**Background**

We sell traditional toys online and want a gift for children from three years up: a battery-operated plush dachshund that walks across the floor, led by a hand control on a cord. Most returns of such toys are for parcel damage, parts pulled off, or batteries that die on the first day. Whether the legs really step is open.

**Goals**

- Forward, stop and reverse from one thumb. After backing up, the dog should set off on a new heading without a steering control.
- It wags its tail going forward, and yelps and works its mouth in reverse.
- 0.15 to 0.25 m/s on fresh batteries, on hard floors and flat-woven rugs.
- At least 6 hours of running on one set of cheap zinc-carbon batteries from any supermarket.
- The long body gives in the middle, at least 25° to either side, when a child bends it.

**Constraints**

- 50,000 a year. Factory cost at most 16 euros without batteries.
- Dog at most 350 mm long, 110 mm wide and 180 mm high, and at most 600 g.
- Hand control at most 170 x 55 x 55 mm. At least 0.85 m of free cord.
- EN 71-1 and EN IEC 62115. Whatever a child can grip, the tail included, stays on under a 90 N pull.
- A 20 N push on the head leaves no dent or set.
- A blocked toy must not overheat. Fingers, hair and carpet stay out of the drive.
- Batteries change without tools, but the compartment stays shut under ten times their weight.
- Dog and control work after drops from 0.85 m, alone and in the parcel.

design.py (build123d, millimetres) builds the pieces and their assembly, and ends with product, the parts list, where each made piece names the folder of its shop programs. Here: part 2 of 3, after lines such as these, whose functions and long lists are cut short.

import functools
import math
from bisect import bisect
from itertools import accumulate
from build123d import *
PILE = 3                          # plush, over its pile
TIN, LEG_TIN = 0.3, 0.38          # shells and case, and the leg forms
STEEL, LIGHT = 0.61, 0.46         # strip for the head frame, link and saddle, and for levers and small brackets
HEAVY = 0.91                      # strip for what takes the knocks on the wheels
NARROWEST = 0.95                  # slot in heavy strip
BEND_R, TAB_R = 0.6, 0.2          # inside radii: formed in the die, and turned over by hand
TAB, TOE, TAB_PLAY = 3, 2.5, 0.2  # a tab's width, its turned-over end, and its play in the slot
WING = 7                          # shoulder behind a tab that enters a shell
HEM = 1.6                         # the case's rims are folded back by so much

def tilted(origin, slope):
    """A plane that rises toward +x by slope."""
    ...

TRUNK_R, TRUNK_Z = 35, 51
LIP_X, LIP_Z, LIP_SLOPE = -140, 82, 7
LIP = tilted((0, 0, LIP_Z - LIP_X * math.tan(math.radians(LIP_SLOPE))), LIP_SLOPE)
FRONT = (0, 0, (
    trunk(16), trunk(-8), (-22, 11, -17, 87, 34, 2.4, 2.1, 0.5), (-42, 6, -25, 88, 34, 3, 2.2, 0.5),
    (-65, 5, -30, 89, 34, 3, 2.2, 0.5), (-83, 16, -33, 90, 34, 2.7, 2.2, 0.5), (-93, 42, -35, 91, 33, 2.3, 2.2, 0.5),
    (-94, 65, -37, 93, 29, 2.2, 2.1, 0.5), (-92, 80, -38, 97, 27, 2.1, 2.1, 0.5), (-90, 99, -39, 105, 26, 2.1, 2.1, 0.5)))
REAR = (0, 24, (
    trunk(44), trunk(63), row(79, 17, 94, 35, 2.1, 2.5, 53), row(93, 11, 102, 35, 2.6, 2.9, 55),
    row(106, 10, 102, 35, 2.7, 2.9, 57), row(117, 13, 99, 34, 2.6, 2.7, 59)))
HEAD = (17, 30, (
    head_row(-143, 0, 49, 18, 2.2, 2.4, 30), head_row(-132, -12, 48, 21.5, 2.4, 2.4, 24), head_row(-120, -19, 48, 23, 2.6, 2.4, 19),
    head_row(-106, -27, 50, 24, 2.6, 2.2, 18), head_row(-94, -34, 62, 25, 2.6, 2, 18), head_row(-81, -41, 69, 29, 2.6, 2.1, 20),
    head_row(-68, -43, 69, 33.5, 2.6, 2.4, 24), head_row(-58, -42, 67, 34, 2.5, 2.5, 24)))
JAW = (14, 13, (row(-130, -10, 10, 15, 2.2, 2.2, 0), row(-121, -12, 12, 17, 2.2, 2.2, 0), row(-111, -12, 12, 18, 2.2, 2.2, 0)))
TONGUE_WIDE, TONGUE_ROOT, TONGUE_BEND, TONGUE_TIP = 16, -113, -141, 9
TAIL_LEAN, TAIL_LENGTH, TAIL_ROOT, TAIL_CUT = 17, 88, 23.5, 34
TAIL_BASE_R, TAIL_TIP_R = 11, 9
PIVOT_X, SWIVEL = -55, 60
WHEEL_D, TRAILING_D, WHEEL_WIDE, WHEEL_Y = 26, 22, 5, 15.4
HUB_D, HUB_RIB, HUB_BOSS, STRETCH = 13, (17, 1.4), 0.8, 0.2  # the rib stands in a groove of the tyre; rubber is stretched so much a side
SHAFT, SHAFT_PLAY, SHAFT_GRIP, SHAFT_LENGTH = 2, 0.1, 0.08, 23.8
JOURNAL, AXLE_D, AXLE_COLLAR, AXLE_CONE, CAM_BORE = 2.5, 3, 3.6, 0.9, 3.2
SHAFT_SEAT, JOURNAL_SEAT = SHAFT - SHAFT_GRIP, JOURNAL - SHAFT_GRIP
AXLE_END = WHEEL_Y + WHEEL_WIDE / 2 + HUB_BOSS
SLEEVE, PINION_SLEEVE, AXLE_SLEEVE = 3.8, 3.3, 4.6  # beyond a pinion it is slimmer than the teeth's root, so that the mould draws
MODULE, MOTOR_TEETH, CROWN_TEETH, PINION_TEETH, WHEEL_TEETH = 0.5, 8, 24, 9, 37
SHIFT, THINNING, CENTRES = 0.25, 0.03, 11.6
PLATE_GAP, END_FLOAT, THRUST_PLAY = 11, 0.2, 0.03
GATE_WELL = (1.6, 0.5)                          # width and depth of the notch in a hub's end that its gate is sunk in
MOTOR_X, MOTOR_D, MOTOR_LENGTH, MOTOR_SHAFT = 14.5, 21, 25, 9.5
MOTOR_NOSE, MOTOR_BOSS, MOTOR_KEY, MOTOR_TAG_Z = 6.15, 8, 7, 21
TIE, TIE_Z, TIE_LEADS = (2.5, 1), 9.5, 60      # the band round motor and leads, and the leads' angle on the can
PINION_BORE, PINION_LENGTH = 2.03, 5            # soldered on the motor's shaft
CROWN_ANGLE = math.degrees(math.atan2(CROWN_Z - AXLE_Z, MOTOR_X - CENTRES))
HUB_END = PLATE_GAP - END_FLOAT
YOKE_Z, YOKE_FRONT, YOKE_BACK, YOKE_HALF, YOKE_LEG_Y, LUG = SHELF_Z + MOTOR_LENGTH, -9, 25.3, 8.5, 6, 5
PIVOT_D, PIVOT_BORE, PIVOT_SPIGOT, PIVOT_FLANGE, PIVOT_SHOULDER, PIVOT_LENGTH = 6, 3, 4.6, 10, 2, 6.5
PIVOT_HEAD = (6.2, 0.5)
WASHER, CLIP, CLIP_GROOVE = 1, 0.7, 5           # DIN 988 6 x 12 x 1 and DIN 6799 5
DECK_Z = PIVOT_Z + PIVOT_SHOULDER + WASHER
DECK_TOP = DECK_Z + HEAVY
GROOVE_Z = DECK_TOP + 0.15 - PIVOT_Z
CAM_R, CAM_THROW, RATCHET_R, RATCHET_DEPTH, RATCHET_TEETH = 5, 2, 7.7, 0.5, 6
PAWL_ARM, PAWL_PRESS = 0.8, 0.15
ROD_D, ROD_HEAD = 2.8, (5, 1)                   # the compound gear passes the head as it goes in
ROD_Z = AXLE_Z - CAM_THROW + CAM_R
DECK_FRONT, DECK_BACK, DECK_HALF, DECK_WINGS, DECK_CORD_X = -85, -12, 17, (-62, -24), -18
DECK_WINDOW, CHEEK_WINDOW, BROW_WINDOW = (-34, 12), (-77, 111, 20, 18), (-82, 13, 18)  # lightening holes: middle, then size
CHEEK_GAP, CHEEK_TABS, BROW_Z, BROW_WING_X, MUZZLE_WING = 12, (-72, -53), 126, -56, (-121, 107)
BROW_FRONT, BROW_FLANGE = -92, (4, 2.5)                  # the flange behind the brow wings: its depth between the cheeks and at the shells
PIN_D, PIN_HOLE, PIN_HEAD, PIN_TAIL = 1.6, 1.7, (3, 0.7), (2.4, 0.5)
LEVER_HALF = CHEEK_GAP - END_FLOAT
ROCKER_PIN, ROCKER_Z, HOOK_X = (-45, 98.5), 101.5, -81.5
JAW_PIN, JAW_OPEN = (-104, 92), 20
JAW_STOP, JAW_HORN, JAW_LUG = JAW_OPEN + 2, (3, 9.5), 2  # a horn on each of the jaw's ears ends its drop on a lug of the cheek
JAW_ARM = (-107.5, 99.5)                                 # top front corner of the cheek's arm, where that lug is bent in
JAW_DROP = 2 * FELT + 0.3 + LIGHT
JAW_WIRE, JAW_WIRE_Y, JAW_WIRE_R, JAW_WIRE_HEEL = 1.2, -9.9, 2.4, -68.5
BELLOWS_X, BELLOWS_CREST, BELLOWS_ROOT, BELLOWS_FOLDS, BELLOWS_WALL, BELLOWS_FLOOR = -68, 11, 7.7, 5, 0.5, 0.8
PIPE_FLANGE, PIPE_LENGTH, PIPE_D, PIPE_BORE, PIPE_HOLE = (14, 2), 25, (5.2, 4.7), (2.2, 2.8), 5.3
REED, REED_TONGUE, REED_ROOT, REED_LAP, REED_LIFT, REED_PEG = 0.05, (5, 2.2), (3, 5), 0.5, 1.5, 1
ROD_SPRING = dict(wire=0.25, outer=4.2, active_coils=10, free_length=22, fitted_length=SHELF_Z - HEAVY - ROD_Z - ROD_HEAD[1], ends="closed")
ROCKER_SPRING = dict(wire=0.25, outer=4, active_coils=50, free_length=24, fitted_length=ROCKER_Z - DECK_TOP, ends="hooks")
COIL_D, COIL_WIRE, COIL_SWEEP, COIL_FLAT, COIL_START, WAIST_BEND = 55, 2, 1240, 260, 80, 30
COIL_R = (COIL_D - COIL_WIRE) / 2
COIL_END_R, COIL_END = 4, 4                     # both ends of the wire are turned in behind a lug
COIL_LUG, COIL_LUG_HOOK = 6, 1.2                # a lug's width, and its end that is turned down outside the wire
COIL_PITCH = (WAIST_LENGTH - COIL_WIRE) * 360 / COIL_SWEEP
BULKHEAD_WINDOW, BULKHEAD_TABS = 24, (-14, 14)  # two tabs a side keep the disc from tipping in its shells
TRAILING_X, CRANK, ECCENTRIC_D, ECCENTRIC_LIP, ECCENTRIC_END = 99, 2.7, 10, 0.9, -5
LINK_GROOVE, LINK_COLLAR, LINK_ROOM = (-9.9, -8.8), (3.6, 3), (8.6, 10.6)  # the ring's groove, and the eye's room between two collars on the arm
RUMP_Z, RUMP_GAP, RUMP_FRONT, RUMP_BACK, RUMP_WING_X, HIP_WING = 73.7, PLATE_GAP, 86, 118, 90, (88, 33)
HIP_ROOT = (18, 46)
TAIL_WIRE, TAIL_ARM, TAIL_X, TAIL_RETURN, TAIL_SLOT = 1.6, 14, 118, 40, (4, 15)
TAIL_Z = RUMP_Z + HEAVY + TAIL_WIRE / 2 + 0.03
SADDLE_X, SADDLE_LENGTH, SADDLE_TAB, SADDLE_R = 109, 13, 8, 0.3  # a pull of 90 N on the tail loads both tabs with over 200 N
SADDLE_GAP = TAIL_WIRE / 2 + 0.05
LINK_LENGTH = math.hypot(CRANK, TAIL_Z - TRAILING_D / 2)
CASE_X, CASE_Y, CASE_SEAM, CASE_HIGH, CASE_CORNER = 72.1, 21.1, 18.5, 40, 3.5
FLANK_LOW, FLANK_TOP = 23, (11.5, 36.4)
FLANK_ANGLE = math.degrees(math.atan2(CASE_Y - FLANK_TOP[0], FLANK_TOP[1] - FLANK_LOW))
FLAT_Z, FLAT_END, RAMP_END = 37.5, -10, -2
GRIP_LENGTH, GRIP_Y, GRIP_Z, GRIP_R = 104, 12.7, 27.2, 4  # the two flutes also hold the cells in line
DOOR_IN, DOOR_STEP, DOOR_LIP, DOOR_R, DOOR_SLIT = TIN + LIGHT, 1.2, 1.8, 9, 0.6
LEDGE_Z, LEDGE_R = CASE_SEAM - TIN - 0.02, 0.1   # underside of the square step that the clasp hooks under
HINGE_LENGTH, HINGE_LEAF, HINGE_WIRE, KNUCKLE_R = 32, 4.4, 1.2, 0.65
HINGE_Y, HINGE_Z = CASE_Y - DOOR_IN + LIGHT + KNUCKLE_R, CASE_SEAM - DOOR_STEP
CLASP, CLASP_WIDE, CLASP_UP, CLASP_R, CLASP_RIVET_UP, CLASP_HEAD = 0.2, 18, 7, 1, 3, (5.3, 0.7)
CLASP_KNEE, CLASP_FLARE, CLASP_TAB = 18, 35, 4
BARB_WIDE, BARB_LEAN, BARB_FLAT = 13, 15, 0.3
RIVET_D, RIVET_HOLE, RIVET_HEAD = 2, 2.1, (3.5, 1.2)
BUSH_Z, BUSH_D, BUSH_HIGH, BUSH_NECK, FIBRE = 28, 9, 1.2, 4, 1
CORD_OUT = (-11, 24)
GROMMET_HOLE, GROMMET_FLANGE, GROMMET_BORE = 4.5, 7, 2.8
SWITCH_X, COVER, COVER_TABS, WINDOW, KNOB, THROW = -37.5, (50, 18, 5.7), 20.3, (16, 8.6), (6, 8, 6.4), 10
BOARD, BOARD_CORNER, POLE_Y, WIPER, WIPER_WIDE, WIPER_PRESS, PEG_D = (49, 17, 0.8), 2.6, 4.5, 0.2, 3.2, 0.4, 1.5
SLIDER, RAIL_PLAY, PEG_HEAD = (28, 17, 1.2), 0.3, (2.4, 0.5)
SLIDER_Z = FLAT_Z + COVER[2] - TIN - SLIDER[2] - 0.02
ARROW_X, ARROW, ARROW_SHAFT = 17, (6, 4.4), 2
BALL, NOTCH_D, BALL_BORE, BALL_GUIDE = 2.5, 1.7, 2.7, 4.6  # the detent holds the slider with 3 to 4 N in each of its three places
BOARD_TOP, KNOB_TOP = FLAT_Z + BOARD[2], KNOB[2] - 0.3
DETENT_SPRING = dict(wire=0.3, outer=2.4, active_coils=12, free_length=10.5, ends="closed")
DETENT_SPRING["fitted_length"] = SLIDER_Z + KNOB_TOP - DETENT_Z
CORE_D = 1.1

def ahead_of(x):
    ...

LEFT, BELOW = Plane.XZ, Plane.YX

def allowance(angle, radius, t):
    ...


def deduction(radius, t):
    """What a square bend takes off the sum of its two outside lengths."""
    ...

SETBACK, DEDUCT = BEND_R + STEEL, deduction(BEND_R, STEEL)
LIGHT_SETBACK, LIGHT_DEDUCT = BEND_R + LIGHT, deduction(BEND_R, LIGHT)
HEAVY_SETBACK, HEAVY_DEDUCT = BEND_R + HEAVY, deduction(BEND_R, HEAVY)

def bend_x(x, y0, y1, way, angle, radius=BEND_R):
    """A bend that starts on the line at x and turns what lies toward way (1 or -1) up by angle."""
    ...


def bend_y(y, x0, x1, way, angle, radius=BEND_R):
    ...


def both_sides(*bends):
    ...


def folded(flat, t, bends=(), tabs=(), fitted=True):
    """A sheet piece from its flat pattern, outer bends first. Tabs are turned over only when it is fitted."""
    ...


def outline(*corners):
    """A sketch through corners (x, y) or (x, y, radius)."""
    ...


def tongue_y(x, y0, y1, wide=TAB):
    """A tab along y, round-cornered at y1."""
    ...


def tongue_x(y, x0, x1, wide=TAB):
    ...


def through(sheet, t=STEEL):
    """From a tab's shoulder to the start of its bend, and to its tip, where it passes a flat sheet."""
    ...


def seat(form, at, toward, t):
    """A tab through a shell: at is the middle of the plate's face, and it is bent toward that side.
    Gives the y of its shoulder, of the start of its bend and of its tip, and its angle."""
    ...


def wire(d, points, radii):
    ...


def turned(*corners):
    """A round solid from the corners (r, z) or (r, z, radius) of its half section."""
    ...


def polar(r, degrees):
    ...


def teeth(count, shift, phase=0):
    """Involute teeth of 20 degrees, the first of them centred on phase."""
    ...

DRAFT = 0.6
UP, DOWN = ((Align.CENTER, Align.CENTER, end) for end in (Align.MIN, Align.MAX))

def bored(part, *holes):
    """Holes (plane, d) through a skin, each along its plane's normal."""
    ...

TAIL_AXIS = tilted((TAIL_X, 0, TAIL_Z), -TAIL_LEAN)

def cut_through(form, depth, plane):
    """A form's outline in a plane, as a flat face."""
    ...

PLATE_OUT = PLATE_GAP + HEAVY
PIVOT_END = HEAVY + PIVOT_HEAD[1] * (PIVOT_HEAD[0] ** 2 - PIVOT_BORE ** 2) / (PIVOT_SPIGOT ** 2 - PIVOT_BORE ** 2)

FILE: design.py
def make_pivot(fitted=True):
    bore, spigot, journal, head = PIVOT_BORE / 2, PIVOT_SPIGOT / 2, PIVOT_D / 2, PIVOT_HEAD[0] / 2
    foot = [(bore, -HEAVY - PIVOT_HEAD[1]), (head, -HEAVY - PIVOT_HEAD[1]), (head, -HEAVY), (spigot, -HEAVY)] if fitted else [(bore, -PIVOT_END), (spigot, -PIVOT_END)]
    return turned(*foot, (spigot, 0), (PIVOT_FLANGE / 2, 0), (PIVOT_FLANGE / 2, PIVOT_SHOULDER), (journal, PIVOT_SHOULDER),
                  (journal, GROOVE_Z), (CLIP_GROOVE / 2, GROOVE_Z), (CLIP_GROOVE / 2, GROOVE_Z + CLIP + 0.05), (journal, GROOVE_Z + CLIP + 0.05),
                  (journal, PIVOT_LENGTH - 0.3), (journal - 0.3, PIVOT_LENGTH), (bore, PIVOT_LENGTH))


def make_thrust_washer():
    with BuildPart() as washer:
        Cylinder(6, WASHER, align=UP)
        Hole(PIVOT_D / 2 + 0.05)
    return washer.part


def make_clip():
    with BuildPart() as clip:
        with BuildSketch():
            Circle(5.5)
            Circle(CLIP_GROOVE / 2, mode=Mode.SUBTRACT)
            Rectangle(8, 4.2, align=(Align.MIN, Align.CENTER), mode=Mode.SUBTRACT)
        extrude(amount=CLIP)
    return clip.part


def make_motor():
    with BuildPart() as motor:
        Cylinder(MOTOR_D / 2, MOTOR_LENGTH, align=UP)
        fillet(motor.edges().filter_by(GeomType.CIRCLE), 1)
        with Locations((0, 0, -1.6)):
            Cylinder(MOTOR_NOSE / 2, 1.6, align=UP)
        with Locations((0, 0, MOTOR_LENGTH)):
            Cylinder(MOTOR_BOSS / 2, 2, align=UP)
        with Locations((MOTOR_KEY, 0, MOTOR_LENGTH)):
            Cylinder(1, 1, align=UP)
        with Locations(*((0, y, MOTOR_TAG_Z) for y in (-MOTOR_D / 2 - 0.8, MOTOR_D / 2 + 0.8))):
            Box(2, 3, 0.3)
        with Locations((0, 0, -2)):
            Cylinder(SHAFT / 2 + 0.02, MOTOR_LENGTH + 2, align=UP, mode=Mode.SUBTRACT)
    return motor.part


def make_motor_shaft():
    with BuildPart() as shaft:
        with Locations((0, 0, -MOTOR_SHAFT)):
            Cylinder(SHAFT / 2, MOTOR_SHAFT + MOTOR_LENGTH - 0.05, align=UP)
        chamfer(shaft.edges().sort_by(Axis.Z)[0], 0.2)
    return shaft.part


CAPACITOR_AT = (0, -MOTOR_D / 2 - 1.8, MOTOR_TAG_Z - 0.15)


def make_capacitor():
    """A disc with one leg soldered under a motor tag, and the other bent over to the can."""
    leg = 1.4
    reach = -CAPACITOR_AT[1] - math.sqrt((MOTOR_D / 2) ** 2 - (leg - 0.25) ** 2)
    with BuildPart() as capacitor:
        with Locations(Location((0, 0, -5), (90, 0, 0))):
            Cylinder(2.2, 2)
        fillet(capacitor.edges().filter_by(GeomType.CIRCLE), 0.8)
        Cylinder(0.25, 3.5, align=DOWN)
        add(wire(0.5, [(leg, 0, -4.5), (leg, 0, -1.8), (leg, reach, -1.8)], 0.6))
    return capacitor.part


LEAD_AT = polar(MOTOR_D / 2 + CORE_D / 2, TIE_LEADS)


def make_lead_tie():
    """A band round the motor and the yoke's leg. It grips both leads, so that the swivel doesn't bend them at the tags."""
    wide, thick = TIE
    over, leg = MOTOR_D / 2 + CORE_D, YOKE_BACK + HEAVY - MOTOR_X
    side = [tuple(polar(MOTOR_D / 2, TIE_LEADS + math.degrees(math.acos(MOTOR_D / 2 / over)) - 1))[:2], tuple(polar(over, TIE_LEADS))[:2], (leg, YOKE_HALF)]
    with BuildSketch() as bundle:
        Circle(MOTOR_D / 2)
        add(outline(*side, *((x, -y) for x, y in side[::-1])))
    with BuildPart() as tie:
        with BuildSketch():
            add(bundle.sketch)
            offset(amount=thick)
            add(bundle.sketch, mode=Mode.SUBTRACT)
        extrude(amount=wide / 2, both=True)
        with Locations(Location(polar(MOTOR_D / 2 + 2.2, 130), (0, 0, 130))):
            Box(3.8, 4.5, 4.5)
    return tie.part


def make_pinion():
    with BuildPart() as pinion:
        extrude(teeth(MOTOR_TEETH, SHIFT), amount=PINION_LENGTH, dir=(0, 0, 1))
        Hole(PINION_BORE / 2)
    return pinion.part


def sleeve(start, end, d=SLEEVE):
    """A drafted hub on a gear, d across at its free end."""
    return turned((0, start), (d / 2 + abs(end - start) * math.tan(math.radians(DRAFT)), start), (d / 2, end), (0, end))


def lead_in():
    """The long end of a gear's bore is relieved, and leads the shaft to its seat."""
    clear, end = SHAFT / 2 + 0.02, 9 - HUB_END
    return turned((0, -HUB_END), (clear + 0.08, -HUB_END), (clear, end), (SHAFT_SEAT / 2, end + 2), (0, end + 2))


def gate_well(end=HUB_END):
    """It keeps the stub of the gate below the face that runs on the frame."""
    with BuildPart() as well:
        with Locations((0, 0, end)):
            Box(AXLE_SLEEVE, *GATE_WELL, align=(Align.MIN, Align.CENTER, Align.MAX))
    return well.part


CROWN_TIP, CROWN_FACE, CROWN_BACK, CROWN_R = 1.62, 2.8, 4, 6.8
CROWN_TOOTH = ((5.8, 0.19, 0.5), (6.7, 0.1, 0.78))  # at its inner and outer end: the radius, and half its width at tip and root
FIRST_WHEEL, SECOND_WHEEL, CAM_FACE, GEAR_SHOULDER = (4.5, 6.7), (7.6, 9.8), 2.2, 7.2


def make_crown_gear():
    """Drawn as the tooth force holds it, with its hub on the frame's wall: there the contact ratio is 1.2."""
    with BuildPart() as tooth:
        for radius, tip, root in CROWN_TOOTH:
            with BuildSketch(Plane.YZ.offset(radius)):
                add(outline((-root, CROWN_FACE), (-tip, CROWN_TIP), (tip, CROWN_TIP), (root, CROWN_FACE)))
        loft(ruled=True)
    with BuildPart() as crown:
        with Locations((0, 0, CROWN_FACE)):
            Cylinder(CROWN_R, CROWN_BACK - CROWN_FACE, align=UP)
        with PolarLocations(0, CROWN_TEETH, 180 / CROWN_TEETH):
            add(tooth.part)
        with BuildSketch(Plane.XY.offset(CROWN_BACK)):
            add(teeth(PINION_TEETH, SHIFT, 180 - CROWN_ANGLE + 180 / PINION_TEETH))
        extrude(amount=FIRST_WHEEL[1] + 0.4 - CROWN_BACK)
        add(sleeve(CROWN_FACE, -HUB_END))
        add(sleeve(FIRST_WHEEL[1] + 0.4, PLATE_GAP - THRUST_PLAY, PINION_SLEEVE))
        Hole(SHAFT_SEAT / 2)
        add(lead_in(), mode=Mode.SUBTRACT)
        add(gate_well(PLATE_GAP - THRUST_PLAY), mode=Mode.SUBTRACT)
    return crown.part


def make_compound_gear():
    with BuildPart() as gear:
        with BuildSketch(Plane.XY.offset(FIRST_WHEEL[0])):
            add(teeth(WHEEL_TEETH, -SHIFT))
        extrude(amount=FIRST_WHEEL[1] - FIRST_WHEEL[0])
        with BuildSketch(Plane.XY.offset(FIRST_WHEEL[1])):
            add(teeth(PINION_TEETH, SHIFT, CROWN_ANGLE + 180 + 180 / PINION_TEETH))
        extrude(amount=HUB_END - FIRST_WHEEL[1])
        add(sleeve(FIRST_WHEEL[0], -HUB_END))
        Hole(SHAFT_SEAT / 2)
        add(lead_in(), mode=Mode.SUBTRACT)
        add(gate_well(), mode=Mode.SUBTRACT)
    return gear.part


def make_axle_gear():
    with BuildPart() as gear:
        with BuildSketch(Plane.XY.offset(SECOND_WHEEL[0])):
            add(teeth(WHEEL_TEETH, -SHIFT))
        extrude(amount=SECOND_WHEEL[1] - SECOND_WHEEL[0])
        add(sleeve(SECOND_WHEEL[0], GEAR_SHOULDER, AXLE_SLEEVE))
        add(sleeve(SECOND_WHEEL[1], HUB_END, AXLE_SLEEVE))
        Hole(JOURNAL_SEAT / 2)
        add(gate_well(), mode=Mode.SUBTRACT)
    return gear.part


CUP_BACK, CUP_FLOOR, CUP_RIM, CUP_R, CAM_CORE = -3.3, -4.5, -7.2, 9, 3
PAWL_FACE = CUP_FLOOR - END_FLOAT


def make_cam():
    """A small eccentric, cored on its thick side, on the back of a cup with ratchet teeth inside. It takes 11 N mm at most."""
    step = 360 / RATCHET_TEETH
    with BuildPart() as cam:
        with Locations((0, 0, CUP_RIM)):
            Cylinder(CUP_R, CUP_FLOOR - CUP_RIM, align=UP)
        with BuildSketch(Plane.XY.offset(CUP_RIM)):
            with BuildLine():
                for k in range(RATCHET_TEETH):
                    ThreePointArc(*(polar(RATCHET_R - RATCHET_DEPTH * f, step * (k - f)) for f in (0, 0.5, 1)))
                    Line(polar(RATCHET_R, step * k), polar(RATCHET_R - RATCHET_DEPTH, step * k))
            make_face()
        extrude(amount=CUP_FLOOR - CUP_RIM, mode=Mode.SUBTRACT)
        with Locations((0, 0, CUP_FLOOR)):
            Cylinder(CUP_R, CUP_BACK - CUP_FLOOR, align=UP)
        lean = (CAM_FACE - CUP_BACK) * math.tan(math.radians(DRAFT))
        with Locations((0, CAM_THROW)):
            add(turned((0, CUP_BACK), (CAM_R, CUP_BACK), (CAM_R - lean, CAM_FACE), (0, CAM_FACE)))
        with Locations((0, (CAM_BORE / 2 + CAM_THROW + CAM_R) / 2)):
            add(sleeve(CAM_FACE, CUP_BACK, CAM_CORE), mode=Mode.SUBTRACT)
        Hole(CAM_BORE / 2)
    return cam.part


def make_pawl():
    """A hub with a springy arm, whose tip lies behind a ratchet tooth and presses on the ramp. Driving the cam, the arm sees 20 MPa, about three quarters of what acetal bears in fatigue."""
    outer, spoke = [(6.4, -116), (6.7, -56), (RATCHET_R + PAWL_PRESS, -0.5)], 1.8
    with BuildSketch() as arm:
        with BuildLine():
            out = ThreePointArc(*(polar(*p) for p in outer))
            inner = ThreePointArc(*(polar(r - PAWL_ARM, a) for r, a in outer))
            Line(out @ 0, inner @ 0)
            Line(out @ 1, inner @ 1)
        make_face()
        with Locations(Location((0, 0), outer[0][1])):
            add(outline((0, 0), (0, -spoke), (outer[0][0], -spoke, 1.2), (outer[0][0], 0)))
        fillet(arm.vertices().sort_by_distance(inner @ 0)[0], 1.5)
    with BuildPart() as pawl:
        with BuildSketch(Plane.XY.offset(CUP_RIM)):
            Circle(AXLE_SLEEVE / 2 + 0.2)
            add(arm.sketch)
        extrude(amount=PAWL_FACE - CUP_RIM)
        add(sleeve(CUP_RIM, -HUB_END, AXLE_SLEEVE))
        Hole(JOURNAL_SEAT / 2)
    return pawl.part


def shaft_section(length):
    r, end = SHAFT / 2, length / 2
    return [(0, -end), (r - 0.2, -end), (r, 0.3 - end), (r, end - 0.3), (r - 0.2, end), (0, end)]


def axle_end(side, journal):
    """From a journal's outer end to the axle's: a cone, and the wheel's seat, whose knurl passes every other bore freely."""
    r, step = SHAFT / 2, PLATE_OUT + 0.1
    return [(radius, side * y) for radius, y in ((journal / 2, step), (r, step + AXLE_CONE), (r, AXLE_END - 0.3), (r - 0.2, AXLE_END), (0, AXLE_END))][::side]


def axle_section():
    r, collar, face = JOURNAL / 2, AXLE_COLLAR / 2, CAM_FACE + END_FLOAT
    return [*axle_end(-1, JOURNAL), (r, PAWL_FACE), (AXLE_D / 2, PAWL_FACE + AXLE_CONE / 2), (AXLE_D / 2, face), (collar, face),
            (collar, GEAR_SHOULDER - 0.3), (collar - 0.2, GEAR_SHOULDER), (r, GEAR_SHOULDER), *axle_end(1, JOURNAL)]


def make_axle():
    """Stepped down to both ends, and knurled under the wheels, the gear and the pawl; the cam runs on its thick middle, against the collar."""
    return turned(*axle_section())


def trailing_axle_section():
    return [*axle_end(-1, JOURNAL), (JOURNAL / 2, ECCENTRIC_END), (AXLE_D / 2, ECCENTRIC_END + AXLE_CONE / 2), *axle_end(1, AXLE_D)]


def make_trailing_axle():
    """Knurled under the wheels and the eccentric; it goes in by the larger bearing, which all these knurls clear."""
    return turned(*trailing_axle_section())


def make_gear_shaft():
    """Knurled under its gear."""
    return turned(*shaft_section(SHAFT_LENGTH))


def make_hub():
    half, bore, rim, (rib_d, rib) = WHEEL_WIDE / 2, SHAFT_SEAT / 2, HUB_D / 2, HUB_RIB
    boss = half + HUB_BOSS
    side = [(bore, boss - AXLE_CONE), (bore + 0.55, boss), (2.3, boss), (2.4, 0.6, 0.5), (rim - 1.3, 0.6, 0.5), (rim - 1.2, half), (rim - 0.3, half),
            (rim, half - 0.3), (rim, rib / 2, 0.3), (rib_d / 2, rib / 2, 0.4)]
    return turned(*side, *((r, -z, *rest) for r, z, *rest in side[::-1]))


def tyre(d):
    """Rubber of 70 Shore A, stretched over the hub's rib: it takes about 100 N to pull it off."""
    half, bore, (rib_d, rib) = WHEEL_WIDE / 2, HUB_D / 2 - STRETCH, HUB_RIB
    side = [(rib_d / 2 - STRETCH, rib / 2, 0.4), (bore, rib / 2, 0.5), (bore, half), (d / 2, half, 2.2)]
    return turned(*side, *((r, -z, *rest) for r, z, *rest in side[::-1]))


def make_driving_tyre():
    return tyre(WHEEL_D)


def make_trailing_tyre():
    return tyre(TRAILING_D)


def rod_section():
    r, head, top = ROD_D / 2, ROD_HEAD[0] / 2, ROCKER_Z - ROD_Z
    return [(0, 0), (head - 0.3, 0), (head, 0.3), (head, ROD_HEAD[1]), (r, ROD_HEAD[1]), (r, top - 1.4), (0.6, top), (0, top)]


def make_push_rod():
    return turned(*rod_section())


def coil(spring):
    with BuildPart() as tube:
        Cylinder(spring["outer"] / 2, spring["fitted_length"], align=UP)
        Hole(spring["outer"] / 2 - spring["wire"])
    return tube.part


def make_rod_spring():
    return coil(ROD_SPRING)


def make_rocker_spring():
    """Hooked into a hole of the deck and one of the rocker."""
    return coil(ROCKER_SPRING)


# ================================================================ Deck, head frame, sounder and jaw
CHEEK_OUT = CHEEK_GAP + STEEL


def make_deck(fitted=True):
    seats = [(x, *seat(FRONT, (x, DECK_Z), (0, -1), HEAVY)) for x in DECK_WINGS]
    apex = PIVOT_X + (LUG / 2 + 0.02) / math.sin(math.radians(SWIVEL))
    with BuildSketch() as arc:
        with Locations((PIVOT_X, 0)):
            Circle(math.hypot(HEAVY - YOKE_FRONT, LUG / 2) + 0.4)
            Circle(-YOKE_FRONT - 0.4, mode=Mode.SUBTRACT)
        reach = polar(30, 180 - SWIVEL)
        add(outline((apex, 0), (apex + reach.X, reach.Y), (apex + reach.X, -reach.Y)), mode=Mode.INTERSECT)
    with BuildSketch() as flat:
        add(outline((DECK_FRONT, 0), (DECK_FRONT, 7, 3), (DECK_FRONT + 9, DECK_HALF, 5), (PIVOT_X + 7, DECK_HALF, 4),
                    (PIVOT_X + 14, DECK_HALF - 6, 4), (DECK_CORD_X - 2, DECK_HALF - 6, 2), (DECK_BACK, 4, 3), (DECK_BACK, 0)))
        for x, shoulder, start, tip, angle in seats:
            add(tongue_y(x, 0, shoulder, WING))
            add(tongue_y(x, shoulder, tip))
        with Locations(*((x, CHEEK_GAP + (NARROWEST - TAB_PLAY) / 2) for x in CHEEK_TABS)):
            Rectangle(TAB + TAB_PLAY, NARROWEST, mode=Mode.SUBTRACT)
        mirror(about=Plane.XZ)
        add(arc.sketch, mode=Mode.SUBTRACT)
        for x, d in ((PIVOT_X, PIVOT_D + 0.1), (HOOK_X, PIN_HOLE), (DECK_CORD_X, GROMMET_HOLE), DECK_WINDOW):
            with Locations((x, 0)):
                Circle(d / 2, mode=Mode.SUBTRACT)
    tabs = both_sides(*(bend_y(start, x - TAB / 2, x + TAB / 2, 1, -angle, TAB_R) for x, _, start, _, angle in seats))
    return folded(flat.sketch, HEAVY, (), tabs, fitted)


def make_head_frame(fitted=True):
    """A channel that stands on the deck: its top carries the voice pipe, its cheeks carry both pins and the jaw's stops, its wings the head shells.
    The brow wings are flanged from shell to shell, since a child pats the dog on the head and picks it up there."""
    v = lambda z: CHEEK_OUT + BROW_Z + STEEL - z - DEDUCT
    root, foot, (start, tip) = CHEEK_OUT - SETBACK, v(DECK_TOP), through(HEAVY)
    brow, muzzle = seat(HEAD, (BROW_WING_X, BROW_Z), (0, -1), STEEL), seat(HEAD, MUZZLE_WING, (-1, 0), STEEL)
    wing = lambda y: MUZZLE_WING[0] - (y - CHEEK_GAP) + DEDUCT
    wing_z, front, back = MUZZLE_WING[1], BROW_FRONT, BROW_WING_X - WING / 2 - 1.5
    heel, deep, shallow = (BROW_WING_X + WING / 2 + d for d in (-SETBACK, *(depth - DEDUCT for depth in BROW_FLANGE)))
    (arm_x, arm_z), lug = JAW_ARM, JAW_ARM[1] + allowance(90, BEND_R, STEEL) + JAW_LUG
    cheek = [(back, 102.5, 1), (ROCKER_PIN[0] + 3, 102.5, 2), (ROCKER_PIN[0] + 3, 95.5, 2), (-60, 95.5, 1), (-60, 78, 1), (-49, 73, 1), (-49, DECK_TOP, 0.5),
             (-76, DECK_TOP, 0.5), (-76, 95.5, 1), (-99, 95.5, 1), (-101, 88.8, 1.5), (arm_x, 88.8, 2), (arm_x, lug, 0.6), (JAW_PIN[0], lug, 0.6),
             (JAW_PIN[0], arm_z - 0.4, 0.3), (-93, arm_z, 1), (-93, 110, 1),
             (-111, 110, 1), (-111, wing_z - WING / 2, 1), (wing(muzzle[0]), wing_z - WING / 2, 0.5), (wing(muzzle[0]), wing_z + WING / 2, 0.5),
             (-118, wing_z + WING / 2), (-114, 117, 1), (front, 119, 1)]
    with BuildSketch() as flat:
        add(outline((front, 0), (back, 0), *((x, v(z), *r) for x, z, *r in cheek)))
        add(outline((back, 0), (back + 1.5, 0), (back + 1.5, root - 1), (back, root - 1)))
        add(tongue_y(BROW_WING_X, 0, brow[0], WING))
        add(tongue_y(BROW_WING_X, brow[0], brow[2]))
        add(outline((heel, 0), (heel, brow[0]), (shallow, brow[0], 0.6), (deep, CHEEK_OUT), (deep, 0)))
        add(tongue_x(v(wing_z), wing(muzzle[0]), wing(muzzle[2])))
        for x in CHEEK_TABS:
            add(tongue_y(x, foot, foot + tip))
        with Locations(*((x, v(z)) for x, z in (ROCKER_PIN, JAW_PIN))):
            Circle(PIN_HOLE / 2, mode=Mode.SUBTRACT)
        with Locations((CHEEK_WINDOW[0], v(CHEEK_WINDOW[1]))):
            RectangleRounded(*CHEEK_WINDOW[2:], 4, mode=Mode.SUBTRACT)
        mirror(about=Plane.XZ)
        with Locations((BROW_WINDOW[0], 0)):
            RectangleRounded(*BROW_WINDOW[1:], 2, mode=Mode.SUBTRACT)
        with Locations((BELLOWS_X, 0)):
            Circle(PIPE_HOLE / 2, mode=Mode.SUBTRACT)
    tabs = both_sides(bend_y(brow[1], BROW_WING_X - TAB / 2, BROW_WING_X + TAB / 2, 1, -brow[3], TAB_R),
                      bend_x(wing(muzzle[1]), v(wing_z) - TAB / 2, v(wing_z) + TAB / 2, -1, -muzzle[3], TAB_R),
                      *(bend_y(foot + start, x - TAB / 2, x + TAB / 2, 1, 90, TAB_R) for x in CHEEK_TABS))
    bends = both_sides(bend_x(MUZZLE_WING[0] + SETBACK, v(wing_z - WING / 2), v(wing_z + WING / 2), -1, 90),
                       bend_y(v(arm_z), arm_x, JAW_PIN[0], -1, -90), bend_y(root, front, back, 1, -90))
    return folded(flat.sketch, STEEL, [bend_x(heel, -brow[0], brow[0], 1, -90), *bends], tabs, fitted)


def make_rocker():
    v = lambda z: LEVER_HALF + ROCKER_Z + LIGHT - z - LIGHT_DEDUCT
    root, back, front = LEVER_HALF - LIGHT_SETBACK, ROCKER_PIN[0] + 3, HOOK_X - 2.8
    with BuildSketch() as flat:
        add(outline((back, 0), (back, v(95.6), 2), (-56, v(95.6), 3), (front, v(98.5), 1), (front, 0)))
        with Locations((ROCKER_PIN[0], v(ROCKER_PIN[1]))):
            Circle(PIN_HOLE / 2, mode=Mode.SUBTRACT)
        mirror(about=Plane.XZ)
        with Locations((HOOK_X, 0)):
            Circle(PIN_HOLE / 2, mode=Mode.SUBTRACT)
    return folded(flat.sketch, LIGHT, both_sides(bend_y(root, front, back, 1, -90)))


def pin_section(fitted):
    r, head, end = PIN_D / 2, PIN_HEAD[0] / 2, -2 * CHEEK_OUT
    spare = PIN_TAIL[1] * (PIN_TAIL[0] / PIN_D) ** 2
    tail = [(0, end - PIN_TAIL[1]), (PIN_TAIL[0] / 2, end - PIN_TAIL[1]), (PIN_TAIL[0] / 2, end), (r, end)] if fitted else [(0, end - spare), (r - 0.15, end - spare), (r, end - spare + 0.25)]
    return [*tail, (r, 0), (head, 0), (head, PIN_HEAD[1] - 0.25), (head - 0.25, PIN_HEAD[1]), (0, PIN_HEAD[1])]


def make_pin(fitted=True):
    return turned(*pin_section(fitted))


BELLOWS_HIGH = BROW_Z - ROCKER_Z - LIGHT


def bellows_body(hollow=False):
    """The bellows' outside, or the air in it. Its neck is stretched over the pipe's flange."""
    step = (BELLOWS_HIGH - PIPE_FLANGE[1]) / (2 * BELLOWS_FOLDS)
    slope = (BELLOWS_CREST - BELLOWS_ROOT) / step
    thick, floor = (BELLOWS_WALL * math.hypot(1, slope), BELLOWS_FLOOR) if hollow else (0, 0)
    neck = PIPE_FLANGE[0] / 2 - STRETCH if hollow else BELLOWS_ROOT
    folds = [((BELLOWS_CREST if k % 2 else BELLOWS_ROOT) - thick, step * k) for k in range(1, 2 * BELLOWS_FOLDS)]
    return turned((0, floor), (BELLOWS_ROOT - thick + floor * slope, floor), *folds, (neck, BELLOWS_HIGH - PIPE_FLANGE[1]), (neck, BELLOWS_HIGH), (0, BELLOWS_HIGH))


def make_bellows():
    """It gives 2.1 cm3 a stroke for 0.4 N."""
    with BuildPart() as bellows:
        add(bellows_body())
        add(bellows_body(hollow=True), mode=Mode.SUBTRACT)
    return bellows.part


REED_PEGS = [(-(REED_TONGUE[0] + REED_ROOT[0]) / 2, side * REED_ROOT[1] / 4) for side in (-1, 1)]


def make_voice_pipe():
    """The flange is the reed's seat. The air in the pipe behind its slot swings with the tongue, and opens it again each time that it shuts."""
    flange, high = PIPE_FLANGE[0] / 2, PIPE_FLANGE[1]
    (foot, mouth), (throat, bell) = ([d / 2 for d in pair] for pair in (PIPE_D, PIPE_BORE))
    with BuildPart() as pipe:
        add(turned((0, 0), (flange - 0.3, 0), (flange, 0.3), (flange, high), (foot, high), (mouth, PIPE_LENGTH), (bell, PIPE_LENGTH), (throat, high / 2), (0, high / 2)))
        with BuildSketch():
            RectangleRounded(*(side - 2 * REED_LAP for side in REED_TONGUE), 0.3)
        extrude(amount=high / 2, mode=Mode.SUBTRACT)
        with Locations(*REED_PEGS):
            Cylinder(REED_PEG / 2, 0.6, align=DOWN)
    return pipe.part


def make_reed():
    """A beating reed of 1.3 kHz. Its tongue laps the pipe's slot, and its lift is set by ear before the bellows go on.
    It speaks from 7 cm3 a second, at 0.7 kPa; the bellows give 11 on fresh cells and 8 on half-used ones."""
    root, half = -REED_TONGUE[0] / 2, REED_TONGUE[1] / 2
    with BuildSketch() as flat:
        Rectangle(*REED_TONGUE)
        with Locations((root, 0)):
            RectangleRounded(*REED_ROOT, 0.5, align=(Align.MAX, Align.CENTER))
        with Locations(*REED_PEGS):
            Circle(REED_PEG / 2 + 0.05, mode=Mode.SUBTRACT)
    return folded(flat.sketch, REED, [bend_x(root + 0.2, -half, half, 1, -REED_LIFT, 2)])


JAW_AT = tilted(LIP.from_local_coords((-1.5, 0, -JAW_DROP)), LIP_SLOPE)


def make_jaw_plate():
    """The horns' front edges stand plumb over the pin at the stop, so a finger can't pull the wire's heel off the rocker."""
    pin = JAW_AT.to_local_coords(Vector(JAW_PIN[0], 0, JAW_PIN[1]))
    v = lambda height: LEVER_HALF + height - LIGHT_DEDUCT
    root, front, back = LEVER_HALF - LIGHT_SETBACK, pin.X - 3.2, pin.X + 3.2
    with BuildSketch() as flat:
        with Locations(Location((pin.X, v(pin.Z)), -JAW_STOP - LIP_SLOPE)):
            RectangleRounded(*JAW_HORN, 0.6, align=Align.MIN)
        mirror(about=Plane.XZ)
        add(outline((front - 3, 1 - root), (front, 1 - root), (front, -v(pin.Z + 3), 2), (back, -v(pin.Z + 3), 2), (back, v(pin.Z + 3), 2),
                    (front, v(pin.Z + 3), 2), (front, root - 1), (front - 3, root - 1)))
        add(split(cut_through(JAW, PILE - 0.5, Plane.XY), ahead_of(front - 1.5), mode=Mode.PRIVATE))
        with Locations((pin.X, v(pin.Z)), (pin.X, -v(pin.Z))):
            Circle(PIN_HOLE / 2, mode=Mode.SUBTRACT)
    return folded(flat.sketch, LIGHT, both_sides(bend_y(root, front, back, 1, 90)))

def jaw_wire_path():
    """From the jaw plate up and over the neck, to a heel under the rocker: as that lifts, the jaw drops by its weight."""
    rise, fall, knee = math.radians(10), math.radians(50), -96
    heel = ROCKER_Z - JAW_WIRE / 2 - 0.01 + JAW_WIRE_R * (math.cos((fall - rise) / 2) / math.cos((fall + rise) / 2) - 1)
    foot = [tuple(JAW_AT.from_local_coords((x, 0, LIGHT + JAW_WIRE / 2))) for x in (TONGUE_ROOT + 0.5, TONGUE_ROOT + 15)]
    return [*foot, (knee, 0, heel - (JAW_WIRE_HEEL - knee) * math.tan(rise)), (JAW_WIRE_HEEL, 0, heel), (JAW_WIRE_HEEL + 1.5, 0, heel - 1.5 * math.tan(fall))]


def make_jaw_wire():
    return wire(JAW_WIRE, jaw_wire_path(), JAW_WIRE_R)


# ================================================================ Waist and rear half
def make_bulkhead(fitted=True):
    """Drawn with the spring on its upper face; three lugs stand inside the end turn and are wrapped round its wire."""
    radius, half = TRUNK_R - PILE - TIN - 0.02, COIL_LUG / 2
    lug = math.sqrt((COIL_R - COIL_WIRE / 2) ** 2 - half ** 2) - 0.01
    root, corner, wrap = lug + BEND_R, allowance(90, BEND_R, LIGHT), allowance(90, TAB_R, LIGHT)
    over = root - corner - (COIL_WIRE + 0.01 - BEND_R - TAB_R)
    down = over - wrap - (COIL_D / 2 + 0.01 - lug - 2 * TAB_R)
    start, tip = (math.sqrt((TRUNK_R - PILE) ** 2 - (BULKHEAD_TABS[1] - TAB / 2) ** 2) + d for d in through(0, LIGHT))
    ears = [(side, z) for side in (-1, 1) for z in BULKHEAD_TABS]
    with BuildSketch() as lugs:
        with PolarLocations(0, 3, 90):
            add(outline((12, -half - 1.5), (root + 0.8, -half - 1.5, 0.5), (root + 0.8, half + 1.5, 0.5), (12, half + 1.5)))
        Circle(BULKHEAD_WINDOW)
        with PolarLocations(0, 3, 90):
            add(tongue_x(0, root + 1, down - wrap - COIL_LUG_HOOK, COIL_LUG), mode=Mode.SUBTRACT)
    with BuildSketch() as flat:
        Circle(radius)
        for side, z in ears:
            add(tongue_x(z, 0, side * tip))
        add(lugs.sketch, mode=Mode.SUBTRACT)
    turn = lambda bend, angle: (*(tuple(Vector(p).rotate(Axis.Z, angle))[:2] for p in bend[:2]), *bend[2:])
    tabs = [*(turn(bend_x(x, -half, half, -1, 90, TAB_R), a) for x in (down, over) for a in (90, 210, 330)),
            *(bend_x(side * start, z - TAB / 2, z + TAB / 2, side, -90, TAB_R) for side, z in ears)]
    return folded(flat.sketch, LIGHT, [turn(bend_x(root, -half, half, -1, 90), a) for a in (90, 210, 330)], tabs, fitted)


def make_waist_spring():
    """Open turns between two flat end turns, whose ends are turned in, so that a twist can't screw them out of the lugs.
    Each half of the dog stands on one axle, and the coil keeps them level:
    with the platform at its stop, it takes 27 N mm at the wheels to put a paw on the floor."""
    rise = lambda angle: COIL_WIRE / 2 + COIL_PITCH / 360 * min(max(angle - COIL_FLAT, 0), COIL_SWEEP)
    last = COIL_SWEEP + 2 * COIL_FLAT
    with BuildPart() as spring:
        with BuildLine() as path:
            turns = Spline(*(polar(COIL_R, angle) + (0, 0, rise(angle)) for angle in range(0, last + 1, 10)),
                           tangents=(polar(1, 90), polar(1, last + 90)), tangent_scalars=(1, 1))
            for end, way in ((0, -1), (1, 1)):
                inward = polar(1, last * end + 180)
                bend = TangentArc(turns @ end, turns @ end + (turns % end * way + inward) * COIL_END_R, tangent=turns % end * way)
                leg = Line(bend @ 1, bend @ 1 + inward * COIL_END)
        with BuildSketch(Plane(leg @ 1, z_dir=leg % 1)):
            Circle(COIL_WIRE / 2)
        sweep(path=path.line)
    return spring.part


def make_rear_frame(fitted=True):
    """A channel whose cheeks carry the trailing axle; the hip wings brace them on the shells ahead of the legs, and run down to the wheels as ribs."""
    out = RUMP_GAP + HEAVY
    v = lambda z: out + RUMP_Z + HEAVY - z - HEAVY_DEDUCT
    rump, hip = seat(REAR, (RUMP_WING_X, RUMP_Z), (0, -1), HEAVY), seat(REAR, HIP_WING, (-1, 0), HEAVY)
    wing = lambda y: HIP_WING[0] - (y - RUMP_GAP) + HEAVY_DEDUCT
    root, front, (hip_x, hip_z), axle = out - HEAVY_SETBACK, TRAILING_X + 4, HIP_WING, TRAILING_D / 2
    (low, high), root_x = HIP_ROOT, hip_x + 2.8
    cheek = [(RUMP_BACK, 69, 4), (front, high - 6, 20), (front, axle - 4, 3), (TRAILING_X - 4, axle - 4, 3), (root_x, low - 3, 2), (root_x, low, 1), (hip_x - 0.5, low, 1),
             (wing(hip[0]), hip_z - WING / 2, 0.5), (wing(hip[0]), hip_z + WING / 2, 0.5), (hip_x - 0.5, high, 1), (root_x + 1, high, 2), (front, 66, 4)]
    with BuildSketch() as flat:
        add(outline((RUMP_BACK, 0), *((x, v(z), *r) for x, z, *r in cheek), (front, root - 1), (RUMP_FRONT + 2, root - 1), (RUMP_FRONT + 2, 0)))
        add(tongue_y(RUMP_WING_X, 0, rump[0], WING))
        add(tongue_y(RUMP_WING_X, rump[0], rump[2]))
        add(tongue_x(v(hip_z), wing(hip[0]), wing(hip[2])))
        with Locations((SADDLE_X, SADDLE_GAP + (NARROWEST - TAB_PLAY) / 2)):
            Rectangle(SADDLE_TAB + TAB_PLAY, NARROWEST, mode=Mode.SUBTRACT)
        mirror(about=Plane.XZ)
        for side, d in ((-1, JOURNAL), (1, AXLE_D)):
            with Locations((TRAILING_X, side * v(axle))):
                Circle((d + SHAFT_PLAY) / 2, mode=Mode.SUBTRACT)
        add(outline((RUMP_WING_X, 0), (RUMP_WING_X, root + 11), (RUMP_WING_X + WING / 2, root + 11), (front - 1.5, root + 3, 2), (front - 1.5, 0)))
        add(outline((TRAILING_X - 3, -root), (front, -root), (front, 1.2, 1.5), (TRAILING_X - 3, 1.2, 3)), mode=Mode.SUBTRACT)
    tabs = both_sides(bend_y(rump[1], RUMP_WING_X - TAB / 2, RUMP_WING_X + TAB / 2, 1, -rump[3], TAB_R),
                      bend_x(wing(hip[1]), v(hip_z) - TAB / 2, v(hip_z) + TAB / 2, -1, -hip[3], TAB_R))
    bends = both_sides(bend_x(hip_x + HEAVY_SETBACK, v(low), v(high), -1, 90), bend_y(root, front, RUMP_BACK, 1, -90))
    return folded(flat.sketch, HEAVY, bends, tabs, fitted)


SADDLE_HIGH = TAIL_WIRE + 0.08


def make_saddle(fitted=True):
    foot, (start, tip) = SADDLE_GAP + SADDLE_HIGH + 2 * STEEL - deduction(SADDLE_R, STEEL), through(HEAVY, STEEL)
    with BuildSketch() as flat:
        Rectangle(SADDLE_LENGTH, 2 * foot)
        for side in (-1, 1):
            add(tongue_y(0, side * foot, side * (foot + tip), SADDLE_TAB))
    return folded(flat.sketch, STEEL, both_sides(bend_y(SADDLE_GAP - SADDLE_R, -SADDLE_LENGTH / 2, SADDLE_LENGTH / 2, 1, -90, SADDLE_R)),
                  both_sides(bend_y(foot + start, -SADDLE_TAB / 2, SADDLE_TAB / 2, 1, 90, TAB_R)), fitted)


TAIL_RADII = [3.2, 3.2, 4, 4]


def tail_path():
    """Arm, journal, and the loop that fills the sleeve; from the journal's front end."""
    half, top, origin = TAIL_TIP_R - PILE - TAIL_WIRE / 2, TAIL_LENGTH - TAIL_TIP_R + TAIL_RADII[-1], Vector(TRAILING_X, 0, TAIL_Z)
    loop = [TAIL_AXIS.from_local_coords(p) - origin for p in ((0, 0, 0), (-half, 0, top), (half, 0, top), (half, 0, top - TAIL_RETURN))]
    return [(0, -TAIL_ARM, 0), (0, 0, 0), *map(tuple, loop)]


def make_tail_wire():
    return wire(TAIL_WIRE, tail_path(), TAIL_RADII)


def make_tail_link():
    with BuildSketch() as flat:
        Circle(ECCENTRIC_D / 2 + 1.5)
        Rectangle(LINK_LENGTH, 4, align=(Align.MIN, Align.CENTER))
        with Locations((LINK_LENGTH, 0)):
            Circle(2.6)
            Circle(1, mode=Mode.SUBTRACT)
        Circle(ECCENTRIC_D / 2 + 0.08, mode=Mode.SUBTRACT)
    return folded(flat.sketch, STEEL)


def make_link_collar():
    """Pressed on the tail wire's arm, one each side of the link's eye; the chamfers let the arm tilt."""
    with BuildPart() as collar:
        Cylinder(LINK_COLLAR[0] / 2, LINK_COLLAR[1], align=UP)
        chamfer(collar.edges().filter_by(GeomType.CIRCLE), 0.5)
        Hole((TAIL_WIRE - SHAFT_GRIP) / 2)
    return collar.part


def make_eccentric(fitted=True):
    """A spool for the link's ring: a rim on its outer face is heat-staked over the ring, and becomes the second flange."""
    r, face, (outer, inner) = ECCENTRIC_D / 2, END_FLOAT - RUMP_GAP, LINK_GROOVE
    lip, flange = r + ECCENTRIC_LIP, r + 1.2
    rim = face - (outer - face) * (lip ** 2 - r ** 2) / (r ** 2 - (r - ECCENTRIC_LIP) ** 2)
    end = [(lip, face), (lip, outer), (r, outer)] if fitted else [(r - ECCENTRIC_LIP, face), (r - ECCENTRIC_LIP, rim), (r, rim)]
    with BuildPart() as eccentric:
        with Locations((CRANK, 0)):
            add(turned((0, face), *end, (r, inner), (flange, inner), (flange, inner + 1), (0, inner + 1)))
        add(sleeve(inner + 1, ECCENTRIC_END, AXLE_SLEEVE))
        Hole(JOURNAL_SEAT / 2)
    return eccentric.part


# ================================================================ Hand case
FLANK = Plane((0, -CASE_Y, FLANK_LOW), x_dir=(1, 0, 0), z_dir=(0, -math.cos(math.radians(FLANK_ANGLE)), math.sin(math.radians(FLANK_ANGLE))))


@functools.cache
def case_body(sunk):
    """The upper half as a solid, sunk by so much, running on below its rim."""
    (top_y, top_z), low = FLANK_TOP, CASE_SEAM - 6
    with BuildPart() as case:
        with BuildSketch(Plane.YZ) as section:
            with BuildLine():
                Polyline((top_y, top_z), (CASE_Y, FLANK_LOW), (CASE_Y, low - 6), (-CASE_Y, low - 6), (-CASE_Y, FLANK_LOW), (-top_y, top_z))
                ThreePointArc((-top_y, top_z), (0, CASE_HIGH), (top_y, top_z))
            make_face()
            fillet(section.vertices().filter_by_position(Axis.Y, CASE_SEAM, CASE_HIGH), CASE_CORNER + 1)
            if sunk:
                offset(amount=-sunk)
        extrude(amount=CASE_X - sunk, both=True)
        fillet(case.edges().filter_by(Axis.X, reverse=True).filter_by_position(Axis.Z, low - 4, CASE_HIGH), CASE_CORNER - sunk)
        split(bisect_by=Plane.XY.offset(low))
        with BuildSketch(Plane.XZ):
            flat = FLAT_Z - sunk
            add(outline((-CASE_X - 1, flat), (FLAT_END, flat, 6), (RAMP_END, CASE_HIGH + 0.5 - sunk), (-CASE_X - 1, CASE_HIGH + 0.5)))
        extrude(amount=CASE_Y, both=True, mode=Mode.SUBTRACT)
        with BuildPart(mode=Mode.PRIVATE) as flute:
            with BuildSketch(Plane.YZ):
                with Locations((GRIP_Y + 10, GRIP_Z + 10)):
                    RectangleRounded(20 + 2 * sunk, 20 + 2 * sunk, GRIP_R + sunk)
            extrude(amount=GRIP_LENGTH / 2 + sunk, both=True)
            fillet(flute.edges().filter_by(Axis.X, reverse=True), GRIP_R / 2 + sunk)
        with PolarLocations(0, 2):
            add(flute.part, mode=Mode.SUBTRACT)
    return case.part


CLASP_SEAT = Plane(FLANK.from_local_coords((0, CLASP_RIVET_UP, 0)), x_dir=(1, 0, 0), z_dir=FLANK.z_dir)
CASE_HOLES = [(CLASP_SEAT, RIVET_HOLE), (Plane((-CASE_X, *CORD_OUT), z_dir=(1, 0, 0)), GROMMET_HOLE),
              *((Plane((x, 0, BUSH_Z), z_dir=(1, 0, 0)), BUSH_NECK + 0.1) for x in (-CASE_X, CASE_X))]
COVER_TAB_AT = [(x, y) for x in (-COVER_TABS, COVER_TABS) for y in ((TIN - COVER[1]) / 2, (COVER[1] - TIN) / 2)]
CASE_WINDOWS = [((SWITCH_X, 0), (3 * THROW + 6, 15.8)), *(((SWITCH_X + x, y), (TAB + 0.3, TIN + 0.3)) for x, y in COVER_TAB_AT)]


def hem(length, width, corner):
    """A rim of that outside size, folded double; its rounded edge lies on z = 0."""
    with BuildPart() as band:
        with BuildSketch():
            RectangleRounded(length, width, corner)
            RectangleRounded(length - 4 * TIN, width - 4 * TIN, corner - 2 * TIN, mode=Mode.SUBTRACT)
        extrude(amount=HEM)
        fillet(band.edges().group_by(Axis.Z)[0], TIN - 0.05)
    return band.part


def leaf_seat(z, y):
    """The room beside the hinge, from z down and from y outward."""
    return Solid.make_box(HINGE_LENGTH + 1, 3, 2 * HEM, Plane((-HINGE_LENGTH / 2 - 0.5, y, z - 2 * HEM)))


def make_case_top(hemmed=True):
    """Its rim is hemmed inward, but for the seat of the hinge leaf"""
    rim = Pos(0, 0, CASE_SEAM) * hem(2 * CASE_X, 2 * CASE_Y, CASE_CORNER)
    with BuildPart() as case:
        add(case_body(0))
        split(bisect_by=Plane.XY.offset(CASE_SEAM + TIN if hemmed else CASE_SEAM - HEM))
        add(case_body(TIN), mode=Mode.SUBTRACT)
        if hemmed:
            add(rim - leaf_seat(CASE_SEAM + HEM, CASE_Y - TIN - 3))
        else:
            add(leaf_seat(CASE_SEAM, CASE_Y - 2), mode=Mode.SUBTRACT)
        with BuildSketch(Plane.XY.offset(FLAT_Z)):
            for at, size in CASE_WINDOWS:
                with Locations(at):
                    Rectangle(*size)
        extrude(amount=1, both=True, mode=Mode.SUBTRACT)
    return bored(case.part, *CASE_HOLES)


DOOR_X, DOOR_Y, DOOR_CORNER, DOOR_TOP = CASE_X - DOOR_IN, CASE_Y - DOOR_IN, CASE_CORNER - DOOR_IN, CASE_SEAM + DOOR_LIP
HINGE_EDGE = HINGE_Z - 0.1


@functools.cache
def door_body(sunk):
    """The lower half as a solid, with the ledge and lip that take the upper half's rim on three sides."""
    top, half = DOOR_TOP + HEM + 4, DOOR_Y - sunk
    with BuildPart() as trough:
        with BuildSketch(Plane.YZ):
            add(outline((-half, top), (-half, sunk, DOOR_R - sunk), (half, sunk, DOOR_R - sunk), (half, top)))
        extrude(amount=DOOR_X - sunk, both=True)
        fillet(trough.edges().filter_by(Axis.X, reverse=True).filter_by_position(Axis.Z, -1, top - 1), DOOR_CORNER - sunk)
    with BuildPart() as door:
        with BuildSketch(Plane.XY.offset(LEDGE_Z + sunk)):
            out = DOOR_STEP - sunk
            RectangleRounded(2 * (DOOR_X + out), 2 * (DOOR_Y + out), DOOR_CORNER + out)
        extrude(amount=top - LEDGE_Z - sunk)
        fillet(door.edges().group_by(Axis.Z)[0], LEDGE_R + TIN - sunk)
        split(bisect_by=Plane.XZ.offset(sunk + DOOR_CORNER + 0.1 - DOOR_Y))
        add(trough.part)
    return door.part


def door_cuts(hemmed):
    """What is trimmed off the door: a slit at both front corners of the lip, for the hem, and the lip along the hinge."""
    top, flange = DOOR_TOP + (0 if hemmed else HEM), 2 * (DOOR_X - DOOR_CORNER - 1)
    with BuildPart() as cuts:
        with BuildSketch(Plane.YZ):
            add(outline((DOOR_Y - 14, top + 1), (DOOR_Y - 14, top), (DOOR_Y - 6.5, top, 2), (DOOR_Y - 4.5, HINGE_EDGE, 1), (DOOR_Y + 3, HINGE_EDGE), (DOOR_Y + 3, top + 1)))
        extrude(amount=CASE_X + 2, both=True)
        if not hemmed:
            with Locations((0, DOOR_Y, HINGE_EDGE)):
                Box(flange, 2, HEM, align=UP, mode=Mode.SUBTRACT)
        with Locations(*(Location((side * (DOOR_X - DOOR_CORNER), DOOR_CORNER - DOOR_Y, DOOR_TOP - HEM), (0, 0, side * 45 - 90)) for side in (-1, 1))):
            Box(8, DOOR_SLIT, 3 * HEM, align=(Align.MIN, Align.CENTER, Align.MIN))
    return cuts.part


def make_case_door(hemmed=True):
    """Its lip is hemmed outward, and its edge along the hinge inward"""
    out, cuts = DOOR_STEP + TIN, door_cuts(hemmed)
    rim = Location((0, 0, DOOR_TOP), (180, 0, 0)) * hem(2 * (DOOR_X + out), 2 * (DOOR_Y + out), DOOR_CORNER + out)
    with BuildPart() as door:
        add(door_body(0))
        split(bisect_by=BELOW.offset(TIN - DOOR_TOP if hemmed else -DOOR_TOP - HEM))
        add(door_body(TIN), mode=Mode.SUBTRACT)
        if hemmed:
            add(rim)
        add(cuts, mode=Mode.SUBTRACT)
        if hemmed:
            with BuildSketch(Plane.YZ):
                inner, low = DOOR_Y - 2 * TIN, HINGE_EDGE - HEM
                add(outline((inner, low), (inner + TIN, low), (inner + TIN, HINGE_EDGE), (inner, HINGE_EDGE, TIN - 0.05)))
            extrude(amount=DOOR_X - DOOR_CORNER - 1, both=True)
    return door.part


def make_hinge_leaf():
    """Two knuckles; turned end for end, it is the other leaf too"""
    curl, wide, neck = 285, HINGE_LENGTH / 4 - 0.2, KNUCKLE_R + LIGHT + 0.3
    middles = (-HINGE_LENGTH * 3 / 8, HINGE_LENGTH / 8)
    with BuildSketch() as flat:
        add(outline((-HINGE_LENGTH / 2, -neck), (-HINGE_LENGTH / 2, -HINGE_LEAF, 1), (HINGE_LENGTH / 2, -HINGE_LEAF, 1), (HINGE_LENGTH / 2, -neck)))
        with Locations(*((x, -neck) for x in middles)):
            Rectangle(wide, neck + allowance(curl, KNUCKLE_R, LIGHT) + 0.05, align=(Align.CENTER, Align.MIN))
    return folded(flat.sketch, LIGHT, [bend_y(0, x - wide / 2, x + wide / 2, 1, curl, KNUCKLE_R) for x in middles])


def hinge_pin_section(fitted):
    r, end = HINGE_WIRE / 2, -HINGE_LENGTH + 0.1
    tail = [(0, end - 0.4), (0.9, end - 0.4), (0.9, end), (r, end)] if fitted else [(0, end - 0.9), (r, end - 0.9)]
    return [*tail, (r, 0), (1, 0), (1, 0.4), (0.8, 0.6), (0, 0.6)]


def make_hinge_pin(fitted=True):
    return turned(*hinge_pin_section(fitted))


def make_clasp():
    """Spring strip, drawn from its rivet: down the flank, past the lip, out as a thumb tab, and curled back up as a barb.
    The barb's end stands under the door's ledge, so the cells' weight only draws it further in; it bears 45 N, and the thumb frees it with 14."""
    lip, half, barb, curl = DOOR_Y + DOOR_STEP + TIN + 0.1, CLASP_WIDE / 2, BARB_WIDE / 2, 180 + CLASP_FLARE - BARB_LEAN
    flank, flare, lean = (math.radians(angle) for angle in (FLANK_ANGLE, CLASP_FLARE, BARB_LEAN))
    corner, lead = CLASP_RIVET_UP + (lip - CASE_Y) / math.sin(flank), CLASP_R * math.tan(flank / 2)
    drop = FLANK_LOW - (lip - CASE_Y) / math.tan(flank) - lead - CLASP_KNEE
    eye = CLASP_KNEE - (2 * CLASP_R + CLASP) * math.sin(flare) - CLASP_TAB * math.cos(flare) - BARB_FLAT * math.sin((flare + lean) / 2)
    rise = (LEDGE_Z - 0.03 - eye + CLASP_R * math.sin(lean)) / math.cos(lean)
    bends, marks, at = [], [], corner - lead
    for angle, straight in ((-FLANK_ANGLE, drop), (CLASP_FLARE, CLASP_TAB), (-curl / 2, BARB_FLAT), (-curl / 2, rise)):
        bends.insert(0, bend_y(-at, -half, half, -1, angle, CLASP_R))
        marks.append(at)
        at += allowance(angle, CLASP_R, CLASP) + straight
    side = [(half, CLASP_UP - CLASP_RIVET_UP, 1), (half, 0.3 - marks[2], 2.4), (barb, 0.3 - marks[2]), (barb, -at, 0.5)]
    with BuildSketch() as flat:
        add(outline(*side, *((-x, *rest) for x, *rest in side[::-1])))
        Circle(RIVET_HOLE / 2, mode=Mode.SUBTRACT)
    return folded(flat.sketch, CLASP, bends)


def clasp_rivet_section(fitted):
    r, head, grip = RIVET_D / 2, CLASP_HEAD[0] / 2, TIN + CLASP
    tail = [(0, -grip - 0.6), (1.5, -grip - 0.6), (1.5, -grip), (r, -grip)] if fitted else [(0, -grip - 1.35), (r, -grip - 1.35)]
    return [*tail, (r, 0), (head, 0), (head, CLASP_HEAD[1] - 0.3), (head - 0.4, CLASP_HEAD[1]), (0, CLASP_HEAD[1])]


def make_clasp_rivet(fitted=True):
    return turned(*clasp_rivet_section(fitted))


@functools.cache
def cover_body(sunk):
    """The cover as a solid, with an arrow embossed beyond each end of its window."""
    (length, wide), shaft = ARROW, ARROW_SHAFT / 2
    half = [(ARROW_X - length / 2, shaft), (ARROW_X, shaft), (ARROW_X, wide / 2)]
    with BuildPart() as cover:
        with BuildSketch(Plane.XY.offset(-5)):
            RectangleRounded(COVER[0] - 2 * sunk, COVER[1] - 2 * sunk, 3 - sunk)
        extrude(amount=COVER[2] + 5 - sunk)
        fillet(cover.edges().group_by(Axis.Z)[-1], 1.6 - sunk)
        with BuildSketch(Plane.XY.offset(COVER[2] - sunk)):
            add(outline(*half, (ARROW_X + length / 2, 0), *((x, -y) for x, y in half[::-1])))
            if sunk:
                offset(amount=-sunk * math.tan(math.pi / 8), kind=Kind.INTERSECTION)
            mirror(about=Plane.YZ)
        extrude(amount=TIN, taper=45, dir=(0, 0, 1))
    return cover.part


def make_switch_cover(fitted=True):
    with BuildPart() as cover:
        add(cover_body(0))
        split(bisect_by=Plane.XY)
        add(cover_body(TIN), mode=Mode.SUBTRACT)
        with Locations((0, 0, COVER[2])):
            Box(*WINDOW, 2, mode=Mode.SUBTRACT)
        toe, neck = 1.8, 2 * TIN + 0.01
        for x, y in COVER_TAB_AT:
            with Locations((x, y, 0)):
                Box(TAB, TIN, neck + (0 if fitted else toe), align=DOWN)
            if fitted:
                with Locations((x, y - math.copysign((toe + TIN) / 2, y), -neck)):
                    Box(TAB, toe, TIN, align=UP)
    return cover.part


RIVETS_AT = [(x, y) for x in (-1.5 * THROW, -THROW / 2, THROW / 2, 1.5 * THROW) for y in (-POLE_Y, POLE_Y)]
NOTCHES_AT = [(x, 0) for x in (-THROW / 2, 0, THROW / 2)]


def make_switch_plate():
    with BuildSketch() as flat:
        RectangleRounded(*BOARD[:2], BOARD_CORNER)
        with Locations(*RIVETS_AT):
            Circle(RIVET_HOLE / 2, mode=Mode.SUBTRACT)
        with Locations(*NOTCHES_AT):
            Circle(NOTCH_D / 2, mode=Mode.SUBTRACT)
    return folded(flat.sketch, BOARD[2])


def make_slider(fitted=True):
    """Drawn from the underside of its plate: rails, two pegs for the wipers, and a knob that is bored for the detent's ball and spring."""
    rail, wall = SLIDER_Z - BOARD_TOP - RAIL_PLAY, SLIDER[2]
    with BuildPart() as slider:
        Box(*SLIDER, align=UP)
        chamfer(slider.edges().filter_by(Axis.X).group_by(Axis.Z)[-1], 0.6)
        with BuildSketch(Plane.YZ):
            for side in (-1, 1):
                y = side * (POLE_Y + RIVET_HEAD[0] / 2 + 0.7 + wall / 2)
                add(outline((y - wall / 2, 0), (y - wall / 2 + 0.05, -rail), (y + wall / 2 - 0.05, -rail), (y + wall / 2, 0)))
        extrude(amount=SLIDER[0] / 2 - 1, both=True)
        for z, less in ((wall, 0), (wall + KNOB[2], 0.12)):
            with BuildSketch(Plane.XY.offset(z)):
                RectangleRounded(KNOB[0] - 2 * less, KNOB[1] - 2 * less, 2.7 - less)
        loft()
        fillet(slider.edges().group_by(Axis.Z)[-1], 2.3)
        add(sleeve(0, -rail, BALL_GUIDE))
        add(sleeve(-rail, KNOB_TOP, BALL_BORE - 0.1), mode=Mode.SUBTRACT)
        head, high = PEG_HEAD
        with Locations((0, -POLE_Y, 0), (0, POLE_Y, 0)):
            Cylinder(PEG_D / 2, WIPER + (0 if fitted else high * (head / PEG_D) ** 2), align=DOWN)
            if fitted:
                with Locations((0, 0, -WIPER)):
                    Cylinder(head / 2, high, align=DOWN)
    return slider.part


def make_detent_ball():
    with BuildPart() as ball:
        Sphere(BALL / 2)
    return ball.part


def make_detent_spring():
    """Presses the ball into the plate's holes with 2 N"""
    return coil(DETENT_SPRING)
